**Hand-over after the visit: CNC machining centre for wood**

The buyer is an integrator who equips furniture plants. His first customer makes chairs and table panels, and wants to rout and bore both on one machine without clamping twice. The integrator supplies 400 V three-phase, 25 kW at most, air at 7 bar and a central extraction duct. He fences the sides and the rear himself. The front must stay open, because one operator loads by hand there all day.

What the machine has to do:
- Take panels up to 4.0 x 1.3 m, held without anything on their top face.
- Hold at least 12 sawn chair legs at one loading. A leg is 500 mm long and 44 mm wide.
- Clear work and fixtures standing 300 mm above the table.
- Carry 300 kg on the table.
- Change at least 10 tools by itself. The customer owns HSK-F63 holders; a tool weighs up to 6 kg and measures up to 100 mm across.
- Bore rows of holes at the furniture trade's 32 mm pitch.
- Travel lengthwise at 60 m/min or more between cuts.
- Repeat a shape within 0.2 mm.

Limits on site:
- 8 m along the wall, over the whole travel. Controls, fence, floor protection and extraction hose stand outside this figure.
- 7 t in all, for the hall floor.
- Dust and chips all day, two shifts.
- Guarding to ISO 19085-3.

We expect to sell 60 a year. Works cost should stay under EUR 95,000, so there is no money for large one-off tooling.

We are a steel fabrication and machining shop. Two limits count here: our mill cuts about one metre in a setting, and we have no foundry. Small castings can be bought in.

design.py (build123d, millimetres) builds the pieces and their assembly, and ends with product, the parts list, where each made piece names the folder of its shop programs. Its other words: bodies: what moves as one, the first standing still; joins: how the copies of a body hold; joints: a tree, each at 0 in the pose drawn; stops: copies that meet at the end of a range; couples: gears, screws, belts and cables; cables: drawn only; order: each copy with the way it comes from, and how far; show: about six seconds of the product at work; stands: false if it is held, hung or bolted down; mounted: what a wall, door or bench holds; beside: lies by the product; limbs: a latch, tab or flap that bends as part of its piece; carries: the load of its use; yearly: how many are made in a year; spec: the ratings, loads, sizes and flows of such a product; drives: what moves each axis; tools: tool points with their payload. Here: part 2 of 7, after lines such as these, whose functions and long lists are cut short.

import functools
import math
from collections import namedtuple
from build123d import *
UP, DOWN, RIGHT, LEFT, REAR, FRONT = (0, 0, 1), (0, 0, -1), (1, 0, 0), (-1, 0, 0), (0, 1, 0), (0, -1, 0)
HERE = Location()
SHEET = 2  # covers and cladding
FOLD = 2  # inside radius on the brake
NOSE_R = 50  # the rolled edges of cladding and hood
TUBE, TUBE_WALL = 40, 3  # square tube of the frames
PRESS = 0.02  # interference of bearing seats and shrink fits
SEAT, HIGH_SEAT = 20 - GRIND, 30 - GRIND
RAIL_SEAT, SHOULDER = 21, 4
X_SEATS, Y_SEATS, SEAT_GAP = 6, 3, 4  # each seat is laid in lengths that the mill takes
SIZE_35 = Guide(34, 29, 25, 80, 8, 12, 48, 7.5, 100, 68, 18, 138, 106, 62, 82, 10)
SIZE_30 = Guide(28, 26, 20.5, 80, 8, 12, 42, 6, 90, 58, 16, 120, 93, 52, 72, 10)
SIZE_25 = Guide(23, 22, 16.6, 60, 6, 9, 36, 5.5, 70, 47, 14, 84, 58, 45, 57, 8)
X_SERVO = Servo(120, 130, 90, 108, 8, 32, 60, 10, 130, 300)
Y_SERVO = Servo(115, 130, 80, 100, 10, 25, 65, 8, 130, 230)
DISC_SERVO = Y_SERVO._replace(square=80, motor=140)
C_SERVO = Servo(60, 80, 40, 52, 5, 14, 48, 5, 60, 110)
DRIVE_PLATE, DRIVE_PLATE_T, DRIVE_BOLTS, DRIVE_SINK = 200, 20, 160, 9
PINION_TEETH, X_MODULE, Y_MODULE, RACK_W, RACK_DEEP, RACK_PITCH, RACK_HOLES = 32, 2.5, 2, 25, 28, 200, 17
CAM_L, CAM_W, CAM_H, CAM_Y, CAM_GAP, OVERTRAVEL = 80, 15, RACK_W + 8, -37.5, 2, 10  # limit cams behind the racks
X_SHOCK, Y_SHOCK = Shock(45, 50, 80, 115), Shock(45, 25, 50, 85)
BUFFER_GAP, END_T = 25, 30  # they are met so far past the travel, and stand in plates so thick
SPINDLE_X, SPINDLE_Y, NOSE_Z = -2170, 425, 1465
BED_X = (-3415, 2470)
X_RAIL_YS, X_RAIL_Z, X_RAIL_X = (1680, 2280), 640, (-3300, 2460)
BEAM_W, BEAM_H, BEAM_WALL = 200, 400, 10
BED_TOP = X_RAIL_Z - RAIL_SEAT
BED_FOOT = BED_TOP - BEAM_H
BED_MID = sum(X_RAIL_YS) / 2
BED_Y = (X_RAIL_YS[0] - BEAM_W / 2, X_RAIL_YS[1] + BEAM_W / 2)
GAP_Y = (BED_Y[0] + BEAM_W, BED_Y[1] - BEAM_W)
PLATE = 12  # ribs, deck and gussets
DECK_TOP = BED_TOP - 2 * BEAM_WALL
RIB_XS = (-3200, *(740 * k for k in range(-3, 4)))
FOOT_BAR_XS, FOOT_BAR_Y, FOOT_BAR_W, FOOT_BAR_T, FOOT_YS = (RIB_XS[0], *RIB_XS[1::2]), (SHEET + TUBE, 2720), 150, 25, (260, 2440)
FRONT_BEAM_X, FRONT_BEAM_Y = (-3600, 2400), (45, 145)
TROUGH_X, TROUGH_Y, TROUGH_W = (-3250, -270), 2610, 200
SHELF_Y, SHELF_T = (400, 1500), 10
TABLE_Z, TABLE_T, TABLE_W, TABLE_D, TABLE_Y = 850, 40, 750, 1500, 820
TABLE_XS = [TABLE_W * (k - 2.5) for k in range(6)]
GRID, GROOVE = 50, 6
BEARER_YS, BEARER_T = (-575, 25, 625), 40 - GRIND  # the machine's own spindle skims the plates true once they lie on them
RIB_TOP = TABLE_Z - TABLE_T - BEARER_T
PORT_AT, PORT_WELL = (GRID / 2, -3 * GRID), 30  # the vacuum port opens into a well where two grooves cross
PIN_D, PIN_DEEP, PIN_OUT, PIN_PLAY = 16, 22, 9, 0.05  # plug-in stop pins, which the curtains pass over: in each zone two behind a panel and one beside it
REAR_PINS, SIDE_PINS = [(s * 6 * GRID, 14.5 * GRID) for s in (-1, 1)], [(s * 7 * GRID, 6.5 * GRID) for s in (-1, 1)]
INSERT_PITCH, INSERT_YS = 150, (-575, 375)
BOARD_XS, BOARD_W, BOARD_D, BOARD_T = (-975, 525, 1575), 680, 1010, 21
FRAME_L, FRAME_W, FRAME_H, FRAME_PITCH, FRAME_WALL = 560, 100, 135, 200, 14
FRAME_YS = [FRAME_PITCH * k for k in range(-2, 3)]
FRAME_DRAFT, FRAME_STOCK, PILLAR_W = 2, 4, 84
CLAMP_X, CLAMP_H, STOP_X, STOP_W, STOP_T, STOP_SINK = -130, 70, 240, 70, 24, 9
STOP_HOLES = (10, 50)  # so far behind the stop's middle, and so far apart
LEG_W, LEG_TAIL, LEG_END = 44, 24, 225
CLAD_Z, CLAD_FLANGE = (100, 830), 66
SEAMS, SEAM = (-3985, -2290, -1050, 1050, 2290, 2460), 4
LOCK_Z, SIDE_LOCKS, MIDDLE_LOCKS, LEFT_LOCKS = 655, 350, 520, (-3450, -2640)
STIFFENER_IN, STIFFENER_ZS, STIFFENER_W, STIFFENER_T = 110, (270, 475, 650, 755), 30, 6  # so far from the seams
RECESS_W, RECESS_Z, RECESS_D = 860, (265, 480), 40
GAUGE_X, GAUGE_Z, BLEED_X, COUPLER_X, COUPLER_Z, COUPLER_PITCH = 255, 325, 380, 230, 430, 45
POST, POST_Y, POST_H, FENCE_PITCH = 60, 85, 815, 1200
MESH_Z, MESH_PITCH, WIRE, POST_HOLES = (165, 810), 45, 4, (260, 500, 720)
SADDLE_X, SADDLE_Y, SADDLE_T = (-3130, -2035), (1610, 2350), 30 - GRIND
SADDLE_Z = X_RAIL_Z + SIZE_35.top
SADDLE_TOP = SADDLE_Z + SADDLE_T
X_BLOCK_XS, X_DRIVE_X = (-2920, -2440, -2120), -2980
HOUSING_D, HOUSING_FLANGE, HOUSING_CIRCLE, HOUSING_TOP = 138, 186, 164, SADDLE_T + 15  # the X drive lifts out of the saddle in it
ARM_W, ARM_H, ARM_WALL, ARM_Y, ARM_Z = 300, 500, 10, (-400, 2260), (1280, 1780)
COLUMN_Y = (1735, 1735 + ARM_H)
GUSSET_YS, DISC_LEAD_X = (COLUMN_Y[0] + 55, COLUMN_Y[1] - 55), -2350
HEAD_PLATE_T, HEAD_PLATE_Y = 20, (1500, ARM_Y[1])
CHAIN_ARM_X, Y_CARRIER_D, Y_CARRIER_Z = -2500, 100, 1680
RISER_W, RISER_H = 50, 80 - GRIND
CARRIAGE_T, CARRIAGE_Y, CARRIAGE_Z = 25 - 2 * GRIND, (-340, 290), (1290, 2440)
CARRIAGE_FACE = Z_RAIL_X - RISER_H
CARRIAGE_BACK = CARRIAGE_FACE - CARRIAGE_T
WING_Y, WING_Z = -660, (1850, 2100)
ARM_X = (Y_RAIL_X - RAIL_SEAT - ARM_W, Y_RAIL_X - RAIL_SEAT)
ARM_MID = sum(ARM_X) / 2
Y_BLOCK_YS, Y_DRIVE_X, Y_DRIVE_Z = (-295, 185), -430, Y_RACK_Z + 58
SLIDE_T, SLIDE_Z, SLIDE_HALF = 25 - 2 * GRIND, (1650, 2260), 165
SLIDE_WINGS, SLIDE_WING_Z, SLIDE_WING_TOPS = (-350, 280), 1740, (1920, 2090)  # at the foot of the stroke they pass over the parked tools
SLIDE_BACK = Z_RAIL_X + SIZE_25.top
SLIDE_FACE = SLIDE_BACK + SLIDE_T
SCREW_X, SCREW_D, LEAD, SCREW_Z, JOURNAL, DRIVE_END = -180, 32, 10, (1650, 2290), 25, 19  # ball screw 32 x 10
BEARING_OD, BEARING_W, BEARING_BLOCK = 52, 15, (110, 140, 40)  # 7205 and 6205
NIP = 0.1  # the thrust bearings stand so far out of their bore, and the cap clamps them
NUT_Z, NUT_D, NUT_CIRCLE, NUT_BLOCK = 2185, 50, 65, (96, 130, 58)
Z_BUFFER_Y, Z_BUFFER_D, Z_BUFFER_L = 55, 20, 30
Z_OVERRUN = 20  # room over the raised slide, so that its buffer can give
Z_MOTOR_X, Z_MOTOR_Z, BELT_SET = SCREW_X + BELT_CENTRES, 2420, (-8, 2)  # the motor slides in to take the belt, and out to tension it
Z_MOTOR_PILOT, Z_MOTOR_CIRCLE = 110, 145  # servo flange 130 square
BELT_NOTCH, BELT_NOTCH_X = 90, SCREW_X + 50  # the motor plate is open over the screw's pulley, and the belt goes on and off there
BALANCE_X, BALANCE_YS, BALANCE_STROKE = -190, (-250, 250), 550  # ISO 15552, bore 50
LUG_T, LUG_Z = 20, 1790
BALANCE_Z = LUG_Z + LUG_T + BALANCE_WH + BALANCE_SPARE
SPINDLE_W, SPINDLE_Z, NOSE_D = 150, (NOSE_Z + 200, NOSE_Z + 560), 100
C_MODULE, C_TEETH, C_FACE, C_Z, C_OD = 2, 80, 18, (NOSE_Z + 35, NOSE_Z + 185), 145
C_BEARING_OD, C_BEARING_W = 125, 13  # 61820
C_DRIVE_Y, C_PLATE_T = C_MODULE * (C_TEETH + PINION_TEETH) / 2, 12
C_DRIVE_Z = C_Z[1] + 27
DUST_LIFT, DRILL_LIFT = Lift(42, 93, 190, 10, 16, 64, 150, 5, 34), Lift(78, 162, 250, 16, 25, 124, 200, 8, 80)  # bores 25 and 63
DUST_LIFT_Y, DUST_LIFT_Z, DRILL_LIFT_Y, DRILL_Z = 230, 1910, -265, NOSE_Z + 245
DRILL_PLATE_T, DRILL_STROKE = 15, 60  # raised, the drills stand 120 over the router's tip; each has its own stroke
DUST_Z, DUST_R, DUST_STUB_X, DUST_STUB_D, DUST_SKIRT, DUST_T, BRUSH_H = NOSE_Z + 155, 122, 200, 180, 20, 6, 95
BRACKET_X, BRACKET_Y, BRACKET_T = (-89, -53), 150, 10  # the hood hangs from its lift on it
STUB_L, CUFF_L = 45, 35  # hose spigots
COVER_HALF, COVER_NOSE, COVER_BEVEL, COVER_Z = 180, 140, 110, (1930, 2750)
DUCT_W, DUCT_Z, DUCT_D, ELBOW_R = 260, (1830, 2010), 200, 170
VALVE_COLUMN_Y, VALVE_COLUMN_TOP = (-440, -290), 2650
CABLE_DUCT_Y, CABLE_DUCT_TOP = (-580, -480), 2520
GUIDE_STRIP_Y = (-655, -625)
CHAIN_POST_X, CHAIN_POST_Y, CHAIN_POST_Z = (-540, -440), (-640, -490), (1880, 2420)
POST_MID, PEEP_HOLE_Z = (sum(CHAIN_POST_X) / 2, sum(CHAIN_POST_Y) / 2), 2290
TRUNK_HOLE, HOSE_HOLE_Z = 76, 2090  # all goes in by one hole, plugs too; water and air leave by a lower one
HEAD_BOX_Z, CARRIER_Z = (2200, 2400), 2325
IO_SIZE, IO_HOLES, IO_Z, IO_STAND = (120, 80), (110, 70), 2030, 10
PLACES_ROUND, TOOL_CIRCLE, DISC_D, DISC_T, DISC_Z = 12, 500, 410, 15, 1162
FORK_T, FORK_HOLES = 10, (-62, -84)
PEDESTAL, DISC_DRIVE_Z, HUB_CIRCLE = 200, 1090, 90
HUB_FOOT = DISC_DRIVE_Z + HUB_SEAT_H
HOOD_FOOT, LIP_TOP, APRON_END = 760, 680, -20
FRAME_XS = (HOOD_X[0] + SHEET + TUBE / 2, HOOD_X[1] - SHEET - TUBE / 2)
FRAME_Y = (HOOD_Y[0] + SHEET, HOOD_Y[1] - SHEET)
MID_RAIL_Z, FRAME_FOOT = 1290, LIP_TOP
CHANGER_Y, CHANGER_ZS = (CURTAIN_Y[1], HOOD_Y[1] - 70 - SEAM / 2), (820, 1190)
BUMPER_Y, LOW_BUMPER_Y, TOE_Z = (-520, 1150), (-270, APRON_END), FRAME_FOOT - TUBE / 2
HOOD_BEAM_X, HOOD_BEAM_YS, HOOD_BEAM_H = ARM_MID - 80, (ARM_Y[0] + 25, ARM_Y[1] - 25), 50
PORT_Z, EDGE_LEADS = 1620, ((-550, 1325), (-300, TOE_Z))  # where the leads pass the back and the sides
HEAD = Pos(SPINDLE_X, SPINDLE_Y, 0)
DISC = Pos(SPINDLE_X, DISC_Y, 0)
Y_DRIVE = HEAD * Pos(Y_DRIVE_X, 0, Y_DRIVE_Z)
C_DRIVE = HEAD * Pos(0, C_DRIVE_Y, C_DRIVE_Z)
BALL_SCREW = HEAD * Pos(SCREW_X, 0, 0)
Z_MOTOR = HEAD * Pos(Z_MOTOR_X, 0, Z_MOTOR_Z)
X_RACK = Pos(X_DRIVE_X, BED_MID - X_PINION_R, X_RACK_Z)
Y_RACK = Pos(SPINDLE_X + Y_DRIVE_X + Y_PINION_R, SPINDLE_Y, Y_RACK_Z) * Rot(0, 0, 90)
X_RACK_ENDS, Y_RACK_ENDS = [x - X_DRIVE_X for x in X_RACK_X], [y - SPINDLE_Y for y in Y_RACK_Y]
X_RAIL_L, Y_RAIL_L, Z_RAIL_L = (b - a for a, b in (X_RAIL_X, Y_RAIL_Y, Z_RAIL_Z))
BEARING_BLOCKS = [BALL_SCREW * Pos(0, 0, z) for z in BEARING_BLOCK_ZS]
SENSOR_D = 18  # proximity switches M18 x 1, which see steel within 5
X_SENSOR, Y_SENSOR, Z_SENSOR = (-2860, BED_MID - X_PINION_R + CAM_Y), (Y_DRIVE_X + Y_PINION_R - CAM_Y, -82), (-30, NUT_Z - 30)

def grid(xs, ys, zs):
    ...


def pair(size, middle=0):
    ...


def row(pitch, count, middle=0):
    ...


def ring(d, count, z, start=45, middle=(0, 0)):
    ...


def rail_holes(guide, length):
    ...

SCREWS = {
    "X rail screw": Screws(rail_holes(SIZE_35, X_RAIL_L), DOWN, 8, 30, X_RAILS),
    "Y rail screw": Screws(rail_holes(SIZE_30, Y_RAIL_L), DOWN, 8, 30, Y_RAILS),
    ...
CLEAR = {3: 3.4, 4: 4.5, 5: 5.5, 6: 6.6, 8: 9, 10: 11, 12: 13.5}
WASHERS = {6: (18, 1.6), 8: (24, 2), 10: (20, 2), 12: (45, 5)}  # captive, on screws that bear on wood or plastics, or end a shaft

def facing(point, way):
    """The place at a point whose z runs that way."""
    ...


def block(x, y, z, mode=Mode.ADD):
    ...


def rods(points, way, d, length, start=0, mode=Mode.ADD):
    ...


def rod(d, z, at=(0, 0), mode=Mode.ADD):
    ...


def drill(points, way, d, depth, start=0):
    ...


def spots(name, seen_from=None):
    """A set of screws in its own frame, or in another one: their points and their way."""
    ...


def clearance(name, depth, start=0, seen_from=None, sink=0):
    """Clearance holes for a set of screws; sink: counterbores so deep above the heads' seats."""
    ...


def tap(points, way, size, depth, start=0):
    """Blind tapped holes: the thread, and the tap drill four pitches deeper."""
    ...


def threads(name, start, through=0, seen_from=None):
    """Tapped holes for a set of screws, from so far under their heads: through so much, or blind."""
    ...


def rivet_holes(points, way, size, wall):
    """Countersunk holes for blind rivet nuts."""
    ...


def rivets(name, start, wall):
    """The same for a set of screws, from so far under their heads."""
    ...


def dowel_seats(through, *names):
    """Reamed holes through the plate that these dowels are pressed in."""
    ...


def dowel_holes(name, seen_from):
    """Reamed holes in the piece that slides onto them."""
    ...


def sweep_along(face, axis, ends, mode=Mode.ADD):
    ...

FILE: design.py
def outline(*corners):
    """A polygon; a corner's third number rounds it."""
    with BuildSketch() as sketch:
        Polygon(*[c[:2] for c in corners], align=None)
        for c in corners:
            if len(c) > 2:
                fillet(sketch.vertices().sort_by_distance((*c[:2], 0))[0], c[2])
    return sketch.sketch


def rounded(u, v, r):
    with BuildSketch() as sketch:
        with Locations((sum(u) / 2, sum(v) / 2)):
            RectangleRounded(u[1] - u[0], v[1] - v[0], r)
    return sketch.sketch


def racetrack(length, r):
    """Two half circles, at x = 0 and x = length."""
    with BuildSketch() as sketch:
        with Locations((length / 2, 0)):
            SlotCenterToCenter(length, 2 * r)
    return sketch.sketch


def folded(corners, t=SHEET):
    """The section of a folded sheet: corners of its outer face, turning left; a third number is the inside radius."""
    points = [Vector(*c[:2]) for c in corners]
    ways = [(b - a).normalized() for a, b in zip(points, points[1:])]
    left = [Vector(-w.Y, w.X) for w in ways]
    edges = [Edge.make_line(p, p + n * t) for p, n in ((points[0], left[0]), (points[-1], left[-1]))]
    for inset in (0, t):
        last = points[0] + left[0] * inset
        for k in range(1, len(points) - 1):
            turn = math.atan2(ways[k - 1].cross(ways[k]).Z, ways[k - 1].dot(ways[k]))
            side = math.copysign(1, turn)
            radius = (corners[k][2] if len(corners[k]) > 2 else max(FOLD, t)) + t * (turn > 0)
            centre = points[k] - ways[k - 1] * radius * math.tan(abs(turn) / 2) + left[k - 1] * radius * side
            a, m, b = (centre - n * (radius * side - inset) for n in (left[k - 1], (left[k - 1] + left[k]).normalized(), left[k]))
            edges += [Edge.make_line(last, a), Edge.make_three_point_arc(a, m, b)]
            last = b
        edges.append(Edge.make_line(last, points[-1] + left[-1] * inset))
    return Face(Wire(edges))


def nosed(y, z):
    """The section of cladding and hood front: a face at y, rolled back at top and bottom."""
    return folded([(y + CLAD_FLANGE, z[1]), (y, z[1], NOSE_R - SHEET), (y, z[0], NOSE_R - SHEET), (y + CLAD_FLANGE, z[0])])


def pan(x, z, y_open, y_back):
    """A sheet pan that opens toward the front, its four walls folded from the back and relieved at the corners."""
    inset = FOLD + SHEET + 1
    sweep_along(folded([(y_open, z[0]), (y_back, z[0]), (y_back, z[1]), (y_open, z[1])]), "x", (x[0] + inset, x[1] - inset))
    sweep_along(folded([(x[1], y_open), (x[1], y_back), (x[0], y_back), (x[0], y_open)]), "z", (z[0] + inset, z[1] - inset))


def hollow(axis, x, y, z, wall):
    """A length of cold-formed hollow section."""
    ends, u, v = {"x": (x, y, z), "y": (y, x, z), "z": (z, x, y)}[axis]
    sweep_along(rounded(u, v, 2 * wall), axis, ends)
    sweep_along(rounded((u[0] + wall, u[1] - wall), (v[0] + wall, v[1] - wall), wall), axis, ends, Mode.SUBTRACT)


def turned(profile, mode=Mode.ADD):
    """Revolves a profile of (radius, z) about z."""
    revolve(Plane.XZ * outline(*profile), Axis.Z, mode=mode)


def involute(module, teeth, backlash=0.15):
    """A 20 degree spur gear with a tooth on +x."""
    pitch_r, base_r = module * teeth / 2, module * teeth / 2 * math.cos(math.radians(20))
    unroll = lambda r: math.tan(a := math.acos(min(base_r / r, 1))) - a
    half = lambda r: (math.pi * module / 2 - backlash) / (2 * pitch_r) + unroll(pitch_r) - unroll(r)
    at = lambda r, a: (r * math.cos(a), r * math.sin(a))
    radii, edges = (pitch_r - 1.25 * module, pitch_r, pitch_r + module), []
    for k in range(teeth):
        a = math.tau * k / teeth
        rise, fall = [at(r, a - half(r)) for r in radii], [at(r, a + half(r)) for r in radii[::-1]]
        edges += [Edge.make_three_point_arc(*rise), Edge.make_line(rise[2], fall[0]), Edge.make_three_point_arc(*fall),
            Edge.make_line(fall[2], at(radii[0], a + math.tau / teeth - half(radii[0])))]
    return Face(Wire(edges))


def key_room(shaft, key, z, mode=Mode.SUBTRACT):
    """A parallel key on +x (DIN 6885), or its keyway."""
    block((0, shaft / 2 + {10: 3, 8: 3, 6: 2.5, 5: 2}[key] + 0.3 * (mode == Mode.SUBTRACT)), pair(key), z, mode)


def stop_dog(radii, z, start, angle):
    """A sector that ends a hinge's swing."""
    face = Plane.XZ * outline((radii[0], z[0]), (radii[1], z[0]), (radii[1], z[1]), (radii[0], z[1]))
    revolve(face.rotate(Axis.Z, start), Axis.Z, angle)


# ================================================================ bed
def make_bed_beam():
    with BuildPart() as beam:
        hollow("x", BED_X, pair(BEAM_W), (0, BEAM_H), BEAM_WALL)
    return beam.part


def make_bulkhead():
    with BuildPart() as rib:
        block(pair(PLATE), GAP_Y, (BED_FOOT, DECK_TOP - PLATE))
        sweep_along(rounded(pair(200, BED_MID), pair(180, 400), 40), "x", pair(PLATE), Mode.SUBTRACT)
    return rib.part


def make_deck():
    with BuildPart() as deck:
        block((0, (BED_X[1] - BED_X[0]) / 2), GAP_Y, (-PLATE, 0))
    return deck.part


def make_bed_end():
    horn, axis = pair(140, BED_MID), SADDLE_Z + SADDLE_T / 2
    with BuildPart() as plate:
        sweep_along(outline((BED_Y[0], BED_FOOT, 20), (BED_Y[1], BED_FOOT, 20), (BED_Y[1], BED_TOP, 20), (horn[1] + 130, BED_TOP), (horn[1], axis + 48),
            (horn[0], axis + 48), (horn[0] - 130, BED_TOP), (BED_Y[0], BED_TOP, 20)), "x", (0, END_T))
        drill([(0, BED_MID, axis)], RIGHT, X_SHOCK.d + 1, END_T)
        drill(grid([0], X_RAIL_YS, [BED_FOOT + 40]), RIGHT, 20.5, END_T)  # vents
    return plate.part


def make_rail_seat(guide, length, width):
    with BuildPart() as seat:
        block(pair(length - SEAT_GAP), pair(width), (-RAIL_SEAT, 0))
        block(pair(length - SEAT_GAP), (-width / 2, -guide.w / 2), (0, SHOULDER))
        drill([(x, y, 0) for x, y, _ in rail_holes(guide, length)], DOWN, guide.screw, RAIL_SEAT)
    return seat.part


def make_x_rail_seat():
    return make_rail_seat(SIZE_35, X_RAIL_L / X_SEATS, 70)


def make_rack_seat(axis, rack, ends, high):
    with BuildPart() as seat:
        block(pair(ends[1] - ends[0]), (-45, -5), (-high, 0))
        for name in (f"{axis} rack screw", f"{axis} cam screw"):
            drill([(p.X - sum(ends) / 2, p.Y, 0) for p in spots(name, rack)[0]], DOWN, SCREWS[name].size, high)
    return seat.part


def make_limit_cam():
    with BuildPart() as cam:
        block(pair(CAM_L), pair(CAM_W), (0, CAM_H))
        clearance("X cam screw", CAM_H)
    return cam.part


def make_x_rack_seat():
    return make_rack_seat("X", X_RACK, X_RACK_ENDS, HIGH_SEAT)


def make_table_rib():
    with BuildPart() as rib:
        sweep_along(outline((FRONT_BEAM_Y[1], RIB_TOP), (FRONT_BEAM_Y[1], RIB_TOP - 260), (FOOT_YS[0] + 70, BED_FOOT), (BED_Y[0], BED_FOOT),
            (BED_Y[0], RIB_TOP)), "x", pair(PLATE))
        for y in ((470, 620), (740, 1040), (1160, 1460)):
            sweep_along(rounded(y, (320, 640), 40), "x", pair(PLATE), Mode.SUBTRACT)
    return rib.part


def make_front_beam():
    with BuildPart() as beam:
        hollow("x", FRONT_BEAM_X, FRONT_BEAM_Y, (RIB_TOP - 200, RIB_TOP), 8)
    return beam.part


def make_kick_rail():
    """The foot of the cladding leans on it."""
    with BuildPart() as rail:
        hollow("x", FRONT_BEAM_X, (SHEET, SHEET + TUBE), pair(TUBE, BED_FOOT - FOOT_BAR_T / 2), TUBE_WALL)
    return rail.part


def make_cladding_boss():
    with BuildPart() as boss:
        rods([(0, SHEET, 0)], REAR, 35, FRONT_BEAM_Y[0] - SHEET)
        tap([(0, SHEET, 0)], REAR, 10, 22)
    return boss.part


def make_bearer():
    with BuildPart() as bar:
        block(pair(len(TABLE_XS) * TABLE_W), pair(60), (-BEARER_T, 0))
        tap([(x + u, 0, 0) for x in TABLE_XS for u in sorted({p[0] for p in SCREWS["Table screw"].points})], DOWN, 10, 22)
    return bar.part


def make_foot_bar():
    with BuildPart() as bar:
        block(pair(FOOT_BAR_W), FOOT_BAR_Y, (-FOOT_BAR_T, 0))
        drill(grid([0], FOOT_YS, [0]), DOWN, 24, FOOT_BAR_T)
        drill([(0, SCREWS["Trough screw"].points[0][1], 0)], DOWN, 8, FOOT_BAR_T)
    return bar.part


def make_pump_shelf():
    with BuildPart() as shelf:
        block((RIB_XS[0] + 25, RIB_XS[1] - 25), SHELF_Y, (BED_FOOT, BED_FOOT + SHELF_T))
        for name in ("Pump screw", "Cooler screw", "Valve screw"):
            threads(name, 10, SHELF_T)
    return shelf.part


def make_chain_trough():
    (y0, y1), top = pair(TROUGH_W, TROUGH_Y), BED_FOOT + 80
    with BuildPart() as trough:
        sweep_along(folded([(y0, top), (y0, BED_FOOT), (y1, BED_FOOT), (y1, top)], 3), "x", TROUGH_X)
        clearance("Trough screw", 3)
    return trough.part


# ================================================================ table and fixtures
def make_table_plate():
    def fields(size):
        edges = [-size / 2, *(g + s * GROOVE / 2 for g in row(GRID, size // GRID - 1) for s in (-1, 1)), size / 2]
        return list(zip(edges[::2], edges[1::2]))

    with BuildPart() as plate:
        block(pair(TABLE_W), pair(TABLE_D), (-TABLE_T, -GROOVE))
        # the fields between the grooves for the sealing cord
        add([Solid.make_box(x1 - x0, y1 - y0, GROOVE, Plane((x0, y0, -GROOVE))) for x0, x1 in fields(TABLE_W) for y0, y1 in fields(TABLE_D)])
        clearance("Table screw", TABLE_T, sink=18)
        tap(grid(row(INSERT_PITCH, 5), INSERT_YS, [0]), DOWN, 8, 22)
        drill([(*PORT_AT, 0)], DOWN, PORT_WELL, GROOVE)
        drill([(*PORT_AT, 0)], DOWN, 20, TABLE_T)  # vacuum port M20
        drill([(*p, 0) for p in REAR_PINS + SIDE_PINS], DOWN, PIN_D, PIN_DEEP)
    return plate.part


PIN_R = (PIN_D - PIN_PLAY) / 2
PIN_OUTER = [(PIN_R - 1, PIN_OUT), (PIN_R, PIN_OUT - 1), (PIN_R, 1 - PIN_DEEP), (PIN_R - 1, -PIN_DEEP)]


def make_stop_pin():
    with BuildPart() as pin:
        turned([(0, PIN_OUT), *PIN_OUTER, (0, -PIN_DEEP)])
    return pin.part


def make_fixture_board():
    with BuildPart() as board:
        sweep_along(rounded(pair(BOARD_W), pair(BOARD_D), 10), "z", (0, BOARD_T))
        clearance("Board screw", BOARD_T)
        feet = [(x, y, 0) for x, _, _ in SCREWS["Frame screw"].points for y in FRAME_YS]
        with Locations(*[facing(p, DOWN) for p in feet]):
            CounterSinkHole(CLEAR[8] / 2, 1.12 * 8, counter_sink_angle=90)
    return board.part


def fixture_casting():
    """Three hollow pillars between two bars, drafted both ways from the parting; stock stands on top and bottom."""
    pillars = row((FRAME_L - PILLAR_W) / 2, 3)
    inside = (FRAME_WALL + 2, FRAME_H - FRAME_WALL - 2)
    with BuildPart() as pocket:
        extrude(Plane.XY.offset(FRAME_WALL / 2 - 1) * rounded(pair(PILLAR_W - 2 * FRAME_WALL), pair(inside[1] - inside[0]), 10), FRAME_W / 2,
            taper=-FRAME_DRAFT)
        fillet(pocket.faces().sort_by(Axis.Z)[0].edges(), 5)
    with BuildPart() as casting:
        extrude(Plane.XZ * rounded(pair(FRAME_L), (-FRAME_STOCK, FRAME_H + FRAME_STOCK), 3), FRAME_W / 2, both=True, taper=FRAME_DRAFT)
        for a, b in zip(pillars, pillars[1:]):
            extrude(Plane.XZ * rounded((a + PILLAR_W / 2, b - PILLAR_W / 2), inside, 18), FRAME_W / 2, both=True, taper=-FRAME_DRAFT, mode=Mode.SUBTRACT)
        with Locations(*[Pos(x, 0, FRAME_H / 2) * Rot(turn, 0, 0) for x in pillars for turn in (90, -90)]):  # a pocket each side of each pillar's web
            add(pocket.part, mode=Mode.SUBTRACT)
    return casting.part


def make_fixture_frame():
    with BuildPart() as frame:
        add(fixture_casting())
        block(pair(FRAME_L + 2), pair(FRAME_W + 2), (0, FRAME_H), Mode.INTERSECT)
        threads("Frame screw", BOARD_T, FRAME_WALL + 4)
        threads("Clamp screw", CLAMP_H, FRAME_WALL + 4)
        threads("Stop screw", STOP_T - STOP_SINK, FRAME_WALL + 4)
    return frame.part


def leg_nests(ys):
    """Notches that keep the legs' ends from swinging, relieved at their corners, and the screw holes behind them."""
    floor, wide, r = LEG_END - STOP_X, LEG_W + 1, 6.5
    for y in ys:
        block((-STOP_W, floor), pair(wide, y), (0, STOP_T), Mode.SUBTRACT)
        drill(grid([floor - 0.7 * r], pair(wide - 1.4 * r, y), [0]), UP, 2 * r, STOP_T)
        with Locations(*grid(STOP_HOLES[:1], pair(STOP_HOLES[1], y), [STOP_T])):
            CounterBoreHole(CLEAR[6] / 2, WASHERS[6][0] / 2 + 1, STOP_SINK)


def make_stop_bar():
    with BuildPart() as bar:
        block(pair(STOP_W), (-470, 760), (0, STOP_T))
        leg_nests(FRAME_YS)
    return bar.part


def make_stop_pad():
    with BuildPart() as pad:
        sweep_along(rounded(pair(STOP_W), pair(84), 8), "z", (0, STOP_T))
        leg_nests([0])
    return pad.part


# ================================================================ cladding and fence
def cladding(x, locks, stiffened=False):
    sweep_along(nosed(0, CLAD_Z), "x", (x[0] + SEAM / 2, x[1] - SEAM / 2))
    if locks:
        drill(grid(locks, [0], [LOCK_Z]), REAR, CLEAR[10], SHEET)
    if stiffened:
        drill(grid((x[0] + STIFFENER_IN, x[1] - STIFFENER_IN), [0], STIFFENER_ZS), REAR, CLEAR[6], SHEET)


def make_stiffener():
    with BuildPart() as bar:
        block(pair(STIFFENER_W), (SHEET, SHEET + STIFFENER_T), (STIFFENER_ZS[0] - 20, STIFFENER_ZS[-1] + 20))
        drill(grid([0], [SHEET], STIFFENER_ZS), REAR, 6, STIFFENER_T)
    return bar.part


def make_middle_cladding():
    with BuildPart() as panel:
        cladding(SEAMS[2:4], pair(2 * MIDDLE_LOCKS), stiffened=True)
        sweep_along(rounded(pair(RECESS_W), RECESS_Z, 3), "y", (0, SHEET), Mode.SUBTRACT)
    return panel.part


def make_side_cladding():
    with BuildPart() as panel:
        cladding(pair(SEAMS[4] - SEAMS[3]), pair(2 * SIDE_LOCKS), stiffened=True)
    return panel.part


def make_left_cladding():
    with BuildPart() as panel:
        cladding(SEAMS[:2], LEFT_LOCKS)
    return panel.part


def make_end_cover():
    with BuildPart() as panel:
        cladding(SEAMS[4:], ())
    return panel.part


def make_end_cheek():
    with BuildPart() as cheek:
        sweep_along(outline((0, CLAD_Z[0], NOSE_R), (POST_Y + POST / 2, CLAD_Z[0]), (POST_Y + POST / 2, CLAD_Z[1]), (0, CLAD_Z[1], NOSE_R)), "x",
            (SEAMS[5] - SHEET, SEAMS[5]))
        clearance("End cover screw", SHEET)
    return cheek.part


def make_recess():
    with BuildPart() as recess:
        pan(pair(RECESS_W + 2 * SHEET), (RECESS_Z[0] - SHEET, RECESS_Z[1] + SHEET), SHEET, RECESS_D + SHEET)
        drill(grid(pair(2 * GAUGE_X), [RECESS_D], [GAUGE_Z]), REAR, 60.5, SHEET)
        drill(grid(pair(2 * BLEED_X), [RECESS_D], [GAUGE_Z]), REAR, 10.5, SHEET)
        drill([(s * COUPLER_X + x, RECESS_D, COUPLER_Z) for s in (-1, 1) for x in row(COUPLER_PITCH, 6)], REAR, 23, SHEET)
        clearance("Coupler screw", SHEET)
    return recess.part


def make_post():
    with BuildPart() as post:
        hollow("z", pair(POST), pair(POST), (10, POST_H), 4)
        for x, way in zip(pair(POST), (RIGHT, LEFT)):
            rivet_holes(grid([x], [0], POST_HOLES), way, 8, 4)
    return post.part


def make_post_foot():
    with BuildPart() as foot:
        sweep_along(rounded(pair(120), pair(130), 8), "z", (0, 10))
        drill([(-42, -48, 0), (42, 48, 0)], UP, 13.5, 10)  # floor anchors
    return foot.part


def make_post_cap():
    with BuildPart() as cap:
        sweep_along(rounded(pair(POST), pair(POST), 8), "z", (POST_H, POST_H + 4))
    return cap.part


def make_mesh_rail():
    with BuildPart() as rail:
        hollow("x", pair(FENCE_PITCH - POST), pair(TUBE), pair(TUBE), TUBE_WALL)
    return rail.part


def make_mesh_stile():
    with BuildPart() as stile:
        hollow("z", pair(TUBE), pair(TUBE), (MESH_Z[0] + TUBE, MESH_Z[1] - TUBE), TUBE_WALL)
        drill(grid([-TUBE / 2], [0], POST_HOLES), RIGHT, CLEAR[8], TUBE_WALL)
        drill(grid([TUBE / 2], [0], POST_HOLES), LEFT, 15, TUBE_WALL)  # the heads pass, and bear on the far wall
    return stile.part


# ================================================================ arm
def make_saddle():
    with BuildPart() as saddle:
        sweep_along(rounded(SADDLE_X, SADDLE_Y, 20), "z", (SADDLE_Z, SADDLE_TOP))
        rod(HOUSING_D + 3, (SADDLE_Z, SADDLE_TOP), (X_DRIVE_X, BED_MID), Mode.SUBTRACT)
        rod(160, (SADDLE_Z, SADDLE_TOP), (ARM_MID, BED_MID), Mode.SUBTRACT)
        clearance("X block screw", SADDLE_T)
        threads("X housing screw", HOUSING_TOP - SADDLE_T, SADDLE_T, HERE)
        drill([(*X_SENSOR, SADDLE_TOP)], DOWN, SENSOR_D, SADDLE_T)
        dowel_seats(SADDLE_T, "X blocks")
    return saddle.part


def make_column():
    with BuildPart() as column:
        hollow("z", ARM_X, COLUMN_Y, (SADDLE_TOP, ARM_Z[0] - HEAD_PLATE_T), ARM_WALL)
        threads("Lubricator screw", 8, ARM_WALL)
    return column.part


def make_head_plate():
    with BuildPart() as plate:
        block((ARM_X[0] - 10, ARM_X[1] + 10), HEAD_PLATE_Y, (ARM_Z[0] - HEAD_PLATE_T, ARM_Z[0]))
    return plate.part


def make_front_gusset():
    top = ARM_Z[0] - HEAD_PLATE_T
    with BuildPart() as gusset:
        sweep_along(outline((COLUMN_Y[0], SADDLE_TOP), (COLUMN_Y[0], top), (HEAD_PLATE_Y[0] + 20, top), (HEAD_PLATE_Y[0] + 20, top - 30),
            (SADDLE_Y[0] + 30, top - 200, 60), (SADDLE_Y[0] + 30, SADDLE_TOP)), "x", pair(PLATE))
    return gusset.part


def make_side_gusset():
    with BuildPart() as gusset:
        sweep_along(outline((0, 0), (0, 480), (-20, 480), (-260, 20), (-260, 0)), "y", pair(PLATE))
    return gusset.part


def make_saddle_rib():
    """Carries the column's load out to the right-hand blocks; the magazine's leads pass under it."""
    with BuildPart() as rib:
        sweep_along(outline((ARM_X[1], 0), (SADDLE_X[1] - 25, 0), (SADDLE_X[1] - 25, 60), (ARM_X[1] + 20, 250), (ARM_X[1], 250)), "y", pair(20))
        sweep_along(rounded(pair(70, DISC_LEAD_X), (-30, 55), 20), "y", pair(20), Mode.SUBTRACT)
    return rib.part


def make_carrier_tray():
    x, z = (ARM_X[0] - 235, ARM_X[0]), Y_CARRIER_Z - Y_CARRIER_D / 2 - 10
    with BuildPart() as tray:
        sweep_along(folded([(x[0], z + 60), (x[0], z), (x[1], z), (x[1], z + 60)], 3), "y", (250, 1050))
    return tray.part


def make_arm():
    with BuildPart() as arm:
        hollow("y", ARM_X, ARM_Y, ARM_Z, ARM_WALL)
        threads("Stay screw", TUBE, ARM_WALL, HERE)
        threads("Hood beam screw", HOOD_BEAM_H, ARM_WALL, HERE)
    return arm.part


def make_arm_cap():
    with BuildPart() as cap:
        sweep_along(rounded(ARM_X, ARM_Z, 2 * ARM_WALL), "y", (0, 8))
        drill([(ARM_MID, 0, ARM_Z[0] + 40)], REAR, 20.5, 8)  # vent
    return cap.part


def make_y_rail_seat():
    return make_rail_seat(SIZE_30, Y_RAIL_L / Y_SEATS, 60)


def make_y_rack_seat():
    return make_rack_seat("Y", Y_RACK, Y_RACK_ENDS, SEAT)


def make_y_stop():
    with BuildPart() as stop:
        block((ARM_X[1], SPINDLE_X + CARRIAGE_FACE + 25), (0, END_T), pair(100))
        drill([(SPINDLE_X + CARRIAGE_FACE - CARRIAGE_T / 2, 0, 0)], REAR, Y_SHOCK.d + 1, END_T)
    return stop.part


def make_chain_arm():
    with BuildPart() as arm:
        sweep_along(rounded(pair(160), (SADDLE_Y[1], TROUGH_Y + 90), 8), "z", (-PLATE, 0))
    return arm.part


def gearbox_seat(servo, t, sink):
    """The pilot bore of a gearbox that stands on z = 0, and its counterbored screw holes."""
    turned([(0, 0), (servo.pilot / 2 + 0.5, 0), (servo.pilot / 2, -0.5), (servo.pilot / 2, -t), (0, -t)], Mode.SUBTRACT)
    clearance("C gearbox screw" if servo is C_SERVO else "Y gearbox screw", t, sink=sink)


HOUSING_FOOT, HOUSING_BORE = DRIVE_SINK - DRIVE_PLATE_T, X_SERVO.d + 3
HOUSING_OUTER = [(HOUSING_FLANGE / 2 - 1, HOUSING_TOP), (HOUSING_FLANGE / 2, HOUSING_TOP - 1), (HOUSING_FLANGE / 2, SADDLE_T), (HOUSING_D / 2, SADDLE_T),
    (HOUSING_D / 2, HOUSING_FOOT + 1), (HOUSING_D / 2 - 1, HOUSING_FOOT)]
HOUSING_INNER = [(HOUSING_BORE / 2 + 1, HOUSING_TOP), (HOUSING_BORE / 2, HOUSING_TOP - 1), (HOUSING_BORE / 2, 0), (X_SERVO.pilot / 2 + 0.5, 0),
    (X_SERVO.pilot / 2, -0.5), (X_SERVO.pilot / 2, HOUSING_FOOT)]


def make_x_drive_housing():
    """The play of its flange holes sets the pinion's mesh."""
    with BuildPart() as housing:
        turned(HOUSING_OUTER + HOUSING_INNER[::-1])
        clearance("X gearbox screw", -HOUSING_FOOT)
        clearance("X housing screw", HOUSING_TOP - SADDLE_T)
    return housing.part


# ================================================================ tool changer
PEDESTAL_LEADS = grid([-PEDESTAL / 2], pair(0.45 * DISC_SERVO.square), [SADDLE_TOP + 25])


def make_pedestal():
    with BuildPart() as pedestal:
        hollow("z", pair(PEDESTAL), pair(PEDESTAL), (SADDLE_TOP, DISC_DRIVE_Z - 15), 6)
        drill(PEDESTAL_LEADS, RIGHT, 16, 6)
    return pedestal.part


def make_pedestal_cap():
    with BuildPart() as cap:
        sweep_along(rounded(pair(PEDESTAL + 20), pair(PEDESTAL + 20), 12), "z", (DISC_DRIVE_Z - 15, DISC_DRIVE_Z))
        sweep_along(rounded(pair(130), pair(130), 16), "z", (DISC_DRIVE_Z - 15, DISC_DRIVE_Z), Mode.SUBTRACT)
        threads("Disc plate screw", DRIVE_PLATE_T, 15, DISC)
    return cap.part


def make_disc_drive_plate():
    with BuildPart() as plate:
        sweep_along(rounded(pair(DRIVE_PLATE), pair(DRIVE_PLATE), 12), "z", (-DRIVE_PLATE_T, 0))
        gearbox_seat(DISC_SERVO, DRIVE_PLATE_T, DRIVE_SINK)
        clearance("Disc plate screw", DRIVE_PLATE_T)
    return plate.part


HUB_OUTER = [(19, DISC_Z + 10), (20, DISC_Z + 9), (20, DISC_Z), (59, DISC_Z), (60, DISC_Z - 1), (60, DISC_Z - 14), (59, DISC_Z - 15), (27, DISC_Z - 15),
    (27, HUB_FOOT + 1), (26, HUB_FOOT)]
HUB_INNER = [(13, DISC_Z + 10), (DISC_SERVO.shaft / 2, DISC_Z + 9.5), (DISC_SERVO.shaft / 2, HUB_FOOT + 0.5), (13, HUB_FOOT)]


def make_disc_hub():
    with BuildPart() as hub:
        turned(HUB_OUTER + HUB_INNER[::-1])
        key_room(DISC_SERVO.shaft, DISC_SERVO.key, (HUB_OUTER[-1][1], HUB_OUTER[0][1]))
        threads("Disc screw", DISC_T, 15)
        threads("Hub screw", -2, 12)
    return hub.part


def make_tool_disc():
    with BuildPart() as disc:
        rod(DISC_D, (DISC_Z, DISC_Z + DISC_T))
        rod(2 * HUB_OUTER[1][0] + 0.1, (DISC_Z, DISC_Z + DISC_T), mode=Mode.SUBTRACT)
        drill(ring(210, 6, DISC_Z, 0), UP, 60, DISC_T)
        clearance("Disc screw", DISC_T)
        threads("Fork screw", FORK_T, DISC_T, DISC)
    return disc.part


# ================================================================ carriage
def make_carriage():
    (y0, y1), (z0, z1), half = CARRIAGE_Y, CARRIAGE_Z, COVER_HALF - SHEET
    with BuildPart() as plate:
        sweep_along(outline((y0, z0, 15), (y1, z0, 15), (y1, BALANCE_Z + 15), (half, BALANCE_Z + 135), (half, z1), (-half, z1), (-half, WING_Z[1]), (WING_Y, WING_Z[1]),
            (WING_Y, WING_Z[0]), (y0 - 60, WING_Z[0]), (y0, 1800)), "x", (CARRIAGE_BACK, CARRIAGE_FACE))
        sweep_along(rounded(pair(120), (1330, 1560), 30), "x", (CARRIAGE_BACK, CARRIAGE_FACE), Mode.SUBTRACT)
        for name in ("Y block screw", "Y plate screw", "Bearing block screw", "Motor plate screw", "Valve column screw", "Cable duct screw"):
            clearance(name, CARRIAGE_T, seen_from=HEAD)
        threads("Guide strip screw", 10, CARRIAGE_T)
        for name, start in (("Front cover screw", SHEET), ("Rear cover screw", SHEET), ("Valve island screw", 50), ("Board cover screw", SHEET)):
            threads(name, start)
        tap(grid([CARRIAGE_BACK], pair(IO_HOLES[0]), pair(IO_HOLES[1], IO_Z)), RIGHT, 3, 8)
        drill([(CARRIAGE_BACK, *Z_SENSOR)], RIGHT, SENSOR_D, CARRIAGE_T)
        dowel_seats(CARRIAGE_T, "Y blocks", "bearing blocks")
    return plate.part


def make_riser():
    with BuildPart() as riser:
        block(pair(Z_RAIL_L), pair(RISER_W), (-RISER_H, 0))
        threads("Z rail screw", SIZE_25.h - SIZE_25.sink)
    return riser.part


def make_balance_bracket():
    with BuildPart() as bracket:
        block((CARRIAGE_FACE - BALANCE_X, 40), pair(76), (-LUG_T, 0))
        rod(41, (-LUG_T, 0), mode=Mode.SUBTRACT)
        clearance("Balance screw", LUG_T)
    return bracket.part


def make_chain_stub():
    with BuildPart() as stub:
        hollow("x", (CHAIN_POST_X[1], CARRIAGE_BACK), pair(120, sum(CHAIN_POST_Y) / 2), (CHAIN_POST_Z[0] + 15, CHAIN_POST_Z[0] + 95), 8)
    return stub.part


def make_chain_post():
    with BuildPart() as post:
        hollow("z", CHAIN_POST_X, CHAIN_POST_Y, CHAIN_POST_Z, 4)
        rivets("Head box screw", 4, 4)
        for y, way in zip(CHAIN_POST_Y, (REAR, FRONT)):
            drill([(POST_MID[0], y, CARRIER_Z)], way, TRUNK_HOLE, 4)
        drill([(POST_MID[0], CHAIN_POST_Y[1], HOSE_HOLE_Z)], FRONT, TRUNK_HOLE, 4)
        drill([(CHAIN_POST_X[1], POST_MID[1], PEEP_HOLE_Z)], LEFT, 22, 4)
    return post.part


def make_valve_column():  # drawn empty
    with BuildPart() as column:
        hollow("z", (CARRIAGE_FACE, CARRIAGE_FACE + 100), VALVE_COLUMN_Y, (WING_Z[0], VALVE_COLUMN_TOP), 4)
        rivets("Valve column screw", CARRIAGE_T, 4)
    return column.part


def make_cable_duct():  # drawn empty
    with BuildPart() as duct:
        hollow("z", (CARRIAGE_FACE, CARRIAGE_FACE + 60), CABLE_DUCT_Y, (WING_Z[0], CABLE_DUCT_TOP), 4)
        rivets("Cable duct screw", CARRIAGE_T, 4)
    return duct.part


def make_guide_strip():
    with BuildPart() as strip:
        block((CARRIAGE_FACE, CARRIAGE_FACE + 10), GUIDE_STRIP_Y, (WING_Z[0], VALVE_COLUMN_TOP))
        clearance("Guide strip screw", 10)
    return strip.part


def make_y_drive_plate():
    edge = CARRIAGE_BACK - Y_DRIVE_X
    with BuildPart() as plate:
        sweep_along(outline((-75, -DRIVE_PLATE / 2, 25), (edge, -DRIVE_PLATE / 2), (edge, DRIVE_PLATE / 2), (-75, DRIVE_PLATE / 2, 25)), "z",
            (-DRIVE_PLATE_T, 0))
        gearbox_seat(Y_SERVO, DRIVE_PLATE_T, DRIVE_SINK)
        threads("Y plate screw", CARRIAGE_T, seen_from=Y_DRIVE)
        drill([(Y_SENSOR[0] - Y_DRIVE_X, Y_SENSOR[1], 0)], DOWN, SENSOR_D, DRIVE_PLATE_T)
    return plate.part


def make_bearing_block():
    long, wide, high = BEARING_BLOCK
    back, r = CARRIAGE_FACE - SCREW_X, BEARING_OD / 2  # H7: the outer rings are a push fit, and the lower one floats
    with BuildPart() as housing:
        sweep_along(outline((back, -wide / 2), (back + long, -wide / 2, 20), (back + long, wide / 2, 20), (back, wide / 2)), "z", (0, high))
        turned([(0, high), (r + 0.5, high), (r, high - 0.5), (r, high + NIP - 2 * BEARING_W), (r - 4, high + NIP - 2 * BEARING_W), (r - 4, 0), (0, 0)],
            Mode.SUBTRACT)
        threads("Bearing block screw", CARRIAGE_T)
        threads("Bearing cap screw", 8 + NIP)
        drill([(0, Z_BUFFER_Y, high)], DOWN, 6, high)
        dowel_holes("bearing blocks", BEARING_BLOCKS[0])
    return housing.part


def make_bearing_cap():
    z = (BEARING_BLOCK[2] + NIP, BEARING_BLOCK[2] + NIP + 8)
    with BuildPart() as cap:
        rod(90, z)
        rod(BEARING_OD - 8, z, mode=Mode.SUBTRACT)
        clearance("Bearing cap screw", 8)
    return cap.part


def make_z_motor_plate():
    back = CARRIAGE_FACE - Z_MOTOR_X
    with BuildPart() as plate:
        sweep_along(outline((back, -90), (80, -90, 20), (80, 90, 20), (back, 90)), "z", (-DRIVE_PLATE_T, 0))
        sweep_along(rounded((back - 30, BELT_NOTCH_X - Z_MOTOR_X), pair(BELT_NOTCH), 20), "z", (-DRIVE_PLATE_T, 0), Mode.SUBTRACT)
        for x, y, d in [(0, 0, Z_MOTOR_PILOT + 0.2), *((x, y, CLEAR[8]) for x, y, _ in SCREWS["Z motor screw"].points)]:  # slots for the servo's pilot and screws
            sweep_along(Pos(x + BELT_SET[0], y) * racetrack(BELT_SET[1] - BELT_SET[0], d / 2), "z", (-DRIVE_PLATE_T, 0), Mode.SUBTRACT)
        threads("Motor plate screw", CARRIAGE_T, seen_from=Z_MOTOR)
    return plate.part


def cover_plan(inset):
    """Corners of the head cover's plan, so far inside its outer face."""
    half, nose, slant = COVER_HALF - inset, COVER_NOSE - inset, COVER_BEVEL - inset * (2 - math.sqrt(2))
    return [(nose - slant, -half), (nose, slant - half), (nose, half - slant), (nose - slant, half)]

def make_head_cover():
    with BuildPart() as cover:
        sweep_along(folded([(CARRIAGE_BACK, -COVER_HALF), *cover_plan(0), (CARRIAGE_BACK, COVER_HALF)]), "z", COVER_Z)
        block((CARRIAGE_BACK, CARRIAGE_FACE + 3), pair(2 * COVER_HALF), (COVER_Z[0], WING_Z[1] + 5), Mode.SUBTRACT)
        for side, end, top in zip((-1, 1), (SLIDE_FACE + 10, -10), SLIDE_WING_TOPS):  # for the slide's wings
            block((CARRIAGE_BACK, end), (0, side * COVER_HALF), (COVER_Z[0], top + Z_OVERRUN), Mode.SUBTRACT)
        sweep_along(outline((CARRIAGE_BACK, COVER_Z[1] - 120), (CARRIAGE_BACK + 135, COVER_Z[1]), (CARRIAGE_BACK, COVER_Z[1])), "y", pair(2 * COVER_HALF),
            Mode.SUBTRACT)
        clearance("Front cover screw", SHEET)
        clearance("Rear cover screw", SHEET)
    return cover.part


def make_cover_lid():
    with BuildPart() as lid:
        sweep_along(outline((-70, -COVER_HALF), *[(*c, FOLD + SHEET) for c in cover_plan(0)], (-70, COVER_HALF)), "z", (COVER_Z[1], COVER_Z[1] + SHEET))
    return lid.part


def make_duct_box():
    """Drawn opening to the front; it hangs with its back uppermost, and the dust hood's hose folds up into it."""
    with BuildPart() as box:
        pan(pair(DUCT_W), pair(DUCT_W), DUCT_Z[0] - DUCT_Z[1], 0)
        drill([(0, 0, 0)], FRONT, DUST_STUB_D - 6, SHEET)
        drill([(x, 0, y) for x, y, _ in SCREWS["Elbow screw"].points], FRONT, CLEAR[5], SHEET)
    return box.part


def make_hose_stub():
    with BuildPart() as stub:
        rod(DUST_STUB_D, (0, STUB_L))
        rod(DUST_STUB_D - 2 * SHEET, (0, STUB_L), mode=Mode.SUBTRACT)
    return stub.part


def make_io_board():
    with BuildPart() as board:
        block(pair(IO_SIZE[0]), pair(IO_SIZE[1]), (0, 1.6))
        drill(SCREWS["Board spacer screw"].points, DOWN, 3.2, 1.6)
    return board.part


def make_board_cover():
    a, b = CARRIAGE_BACK, CARRIAGE_BACK - 45
    with BuildPart() as cover:
        sweep_along(folded([(a - SHEET, 108), (a - SHEET, 75), (b, 75), (b, -75), (a - SHEET, -75), (a - SHEET, -108)]), "z", pair(100, IO_Z))
        clearance("Board cover screw", SHEET)
    return cover.part


# ================================================================ Z slide
def make_z_slide():
    (y0, y1), low, (front, rear), (z0, z1), half = SLIDE_WINGS, SLIDE_WING_Z, SLIDE_WING_TOPS, SLIDE_Z, SLIDE_HALF
    with BuildPart() as plate:
        sweep_along(outline((y0, low, 15), (-half, low), (-half, z0, 15), (half, z0, 15), (half, low), (y1, low, 15), (y1, rear, 15), (half, rear),
            (half, z1, 15), (-half, z1, 15), (-half, front), (y0, front, 15)), "x", (SLIDE_BACK, SLIDE_FACE))
        for name in ("Z block screw", "Nut block screw", "C plate screw"):
            clearance(name, SLIDE_T, seen_from=HEAD)
        threads("Spindle screw", -SPINDLE_W / 2 - SLIDE_FACE, SLIDE_T)
        threads("Dust lift screw", DUST_LIFT.deep, SLIDE_T, HEAD)
        threads("Drill lift screw", DRILL_LIFT.deep, SLIDE_T, HEAD)
        threads("Slide box screw", 4, SLIDE_T)
        dowel_seats(SLIDE_T, "Z blocks", "nut block", "spindle")
    return plate.part


def make_balance_lug():
    with BuildPart() as lug:
        block((-28, SLIDE_BACK - BALANCE_X), pair(30), (0, LUG_T))
        rod(17, (0, LUG_T), mode=Mode.SUBTRACT)
    return lug.part


def make_nut_block():
    long, wide, high = NUT_BLOCK
    face, r = SLIDE_BACK - SCREW_X, NUT_D / 2
    with BuildPart() as housing:
        sweep_along(outline((face - long, -wide / 2, 15), (face, -wide / 2), (face, wide / 2), (face - long, wide / 2, 15)), "z", (NUT_Z, NUT_Z + high))
        turned([(0, NUT_Z), (r + 0.5, NUT_Z), (r, NUT_Z + 0.5), (r, NUT_Z + high), (0, NUT_Z + high)], Mode.SUBTRACT)
        threads("Ball nut screw", 12)
        threads("Nut block screw", SLIDE_T)
        dowel_holes("nut block", BALL_SCREW)
    return housing.part


C_TIP, C_SEAT = C_MODULE * (C_TEETH + 2) / 2, (C_BEARING_OD - PRESS) / 2
C_OUTER = [(C_TIP, C_Z[1]), (C_TIP, C_Z[1] - C_FACE), (C_OD / 2, C_Z[1] - C_FACE), (C_OD / 2, C_Z[0] + 1), (C_OD / 2 - 1, C_Z[0])]
C_INNER = [(C_SEAT + 0.5, C_Z[1]), (C_SEAT, C_Z[1] - 0.5), (C_SEAT, C_Z[1] - C_BEARING_W), (59.5, C_Z[1] - C_BEARING_W),
           (59.5, C_Z[0] + C_BEARING_W), (C_SEAT, C_Z[0] + C_BEARING_W), (C_SEAT, C_Z[0] + 0.5), (C_SEAT + 0.5, C_Z[0])]


def make_c_ring():
    with BuildPart() as sleeve:
        sweep_along(involute(C_MODULE, C_TEETH), "z", (C_Z[1] - C_FACE, C_Z[1]))
        rod(C_OD + 4, (C_Z[0], C_Z[1] - C_FACE))
        turned([(r + 1 * (r == C_TIP), z) for r, z in C_OUTER] + C_INNER[::-1], Mode.INTERSECT)
        drill(ring(135, 3, C_Z[0], 0), UP, 5.5, 12)  # the pins of an angle head
    return sleeve.part


C_SPACER_D, C_SPACER_WALL = 108, 3.6


def make_c_spacer():
    """The nose nut clamps both inner rings through it."""
    z = (C_Z[0] + C_BEARING_W, C_Z[1] - C_BEARING_W)
    with BuildPart() as spacer:
        rod(C_SPACER_D, z)
        rod(C_SPACER_D - 2 * C_SPACER_WALL, z, mode=Mode.SUBTRACT)
    return spacer.part


C_PINION_TIP, C_PINION_Z = C_MODULE * (PINION_TEETH + 2) / 2, (C_Z[1] - C_FACE - 1 - C_DRIVE_Z, C_Z[1] + 1 - C_DRIVE_Z)
C_PINION_OUTER = [(17, -16), (18, -17), (18, C_PINION_Z[1]), (C_PINION_TIP, C_PINION_Z[1]), (C_PINION_TIP, C_PINION_Z[0])]
C_PINION_INNER = [(7.5, -16), (C_SERVO.shaft / 2, -16.5), (C_SERVO.shaft / 2, C_PINION_Z[0])]


def make_c_pinion():
    with BuildPart() as pinion:
        sweep_along(involute(C_MODULE, PINION_TEETH), "z", C_PINION_Z)
        turned([(0, -16), *C_PINION_OUTER[:3], (0, C_PINION_Z[1])])
        turned([(0, -16), *C_PINION_INNER, (0, C_PINION_Z[0])], Mode.SUBTRACT)
        key_room(C_SERVO.shaft, C_SERVO.key, (C_PINION_Z[0], -16))
        threads("C pinion screw", -1, 9)
    return pinion.part


def make_c_drive_plate():
    with BuildPart() as plate:
        sweep_along(outline((SLIDE_FACE, -34), (40, -34, 12), (40, 34, 12), (SLIDE_FACE, 34)), "z", (-C_PLATE_T, 0))
        gearbox_seat(C_SERVO, C_PLATE_T, 0)
        threads("C plate screw", SLIDE_T, seen_from=C_DRIVE)
    return plate.part


def make_dust_lid():
    (x0, x1), edge = (BRACKET_X[0] - 6, BRACKET_X[1] + 6), BRACKET_Y + BRACKET_T + 5
    with BuildPart() as lid:
        sweep_along(racetrack(DUST_STUB_X, DUST_R), "z", (DUST_Z, DUST_Z + DUST_T))
        sweep_along(outline((x0, 0), (60, 0), (60, DUST_R - 10), (x1, edge, 5), (x0, edge, 5)), "z", (DUST_Z, DUST_Z + DUST_T))
        rod(C_OD + 6, (DUST_Z, DUST_Z + DUST_T), mode=Mode.SUBTRACT)
        rod(DUST_STUB_D - 6, (DUST_Z, DUST_Z + DUST_T), (DUST_STUB_X, 0), Mode.SUBTRACT)
    return lid.part


def make_dust_bracket():
    with BuildPart() as bracket:
        sweep_along(folded([(DUST_LIFT_Y + 30, DUST_LIFT_Z), (BRACKET_Y, DUST_LIFT_Z, 16), (BRACKET_Y, DUST_Z + DUST_T)], BRACKET_T), "x", BRACKET_X)
        clearance("Dust lid screw", BRACKET_T, seen_from=HEAD)
    return bracket.part


def make_drill_plate():
    with BuildPart() as plate:
        block(pair(70, DRILL_LIFT.deep / 2), pair(216), (-DRILL_PLATE_T, 0))
        clearance("Drill plate screw", DRILL_PLATE_T)
        clearance("Drill block screw", DRILL_PLATE_T)
    return plate.part


def half_band(length, r, t, z):
    """One half of a racetrack-shaped wall: a U that opens toward +x and ends at the middle."""
    sweep_along(racetrack(length, r), "z", z)
    sweep_along(racetrack(length, r - t), "z", z, Mode.SUBTRACT)
    block((length / 2, length + r + 1), pair(2 * r + 2), z, Mode.SUBTRACT)


def make_dust_skirt():
    with BuildPart() as skirt:
        half_band(DUST_STUB_X, DUST_R, SHEET, (DUST_Z - DUST_SKIRT, DUST_Z))
        drill(SCREWS["Brush screw"].points[:1], REAR, CLEAR[4], 2 * DUST_R)
    return skirt.part


# ================================================================ hood
def make_hood_post():
    with BuildPart() as post:
        hollow("z", pair(TUBE), (FRAME_Y[0], FRAME_Y[0] + TUBE), (FRAME_FOOT, ARM_Z[1]), TUBE_WALL)
    return post.part


def make_hood_rear_post():
    with BuildPart() as post:
        hollow("z", pair(TUBE), (FRAME_Y[1] - TUBE, FRAME_Y[1]), (HOOD_FOOT, ARM_Z[1]), TUBE_WALL)
    return post.part


def make_hood_top_rail():
    with BuildPart() as rail:
        hollow("y", pair(TUBE), (FRAME_Y[0] + TUBE, FRAME_Y[1] - TUBE), (ARM_Z[1] - TUBE, ARM_Z[1]), TUBE_WALL)
    return rail.part


def make_hood_mid_rail():
    with BuildPart() as rail:
        hollow("y", pair(TUBE), (FRAME_Y[0] + TUBE, FRAME_Y[1] - TUBE), pair(TUBE, MID_RAIL_Z), TUBE_WALL)
        for x, way in zip(pair(TUBE), (RIGHT, LEFT)):  # in both walls, for either side of the hood
            rivet_holes([(x, y, z) for name in ("Left curtain screw", "Left bumper screw") for _, y, z in SCREWS[name].points], way, 6, TUBE_WALL)
    return rail.part


def make_toe_rail():
    """It backs the apron's lip and the safety edge on it, and is mitred to clear the hood's nose."""
    y, z = FRAME_Y[0] + 1, pair(TUBE, TOE_Z)
    with BuildPart() as rail:
        hollow("y", pair(TUBE), (y, APRON_END), z, TUBE_WALL)
        sweep_along(outline((y, z[0]), (y + TUBE, z[0]), (y, z[1])), "x", pair(TUBE), Mode.SUBTRACT)
        for x, way in zip(pair(TUBE), (RIGHT, LEFT)):  # in both walls, for either side of the hood
            rivet_holes([(x, v, TOE_Z) for _, v, _ in SCREWS["Left toe screw"].points], way, 5, TUBE_WALL)
            drill([(x, *EDGE_LEADS[1])], way, 8, TUBE_WALL)
    return rail.part


def make_changer_post():
    with BuildPart() as post:
        hollow("z", pair(TUBE), pair(TUBE), (HOOD_FOOT, MID_RAIL_Z - TUBE / 2), TUBE_WALL)
        for x, way in zip(pair(TUBE), (RIGHT, LEFT)):
            rivet_holes(grid([x], [0], CHANGER_ZS), way, 6, TUBE_WALL)
    return post.part


def make_hood_cross_tube():
    with BuildPart() as tube:
        hollow("x", (FRAME_XS[0] + TUBE / 2, FRAME_XS[1] - TUBE / 2), pair(TUBE), (0, TUBE), TUBE_WALL)
    return tube.part
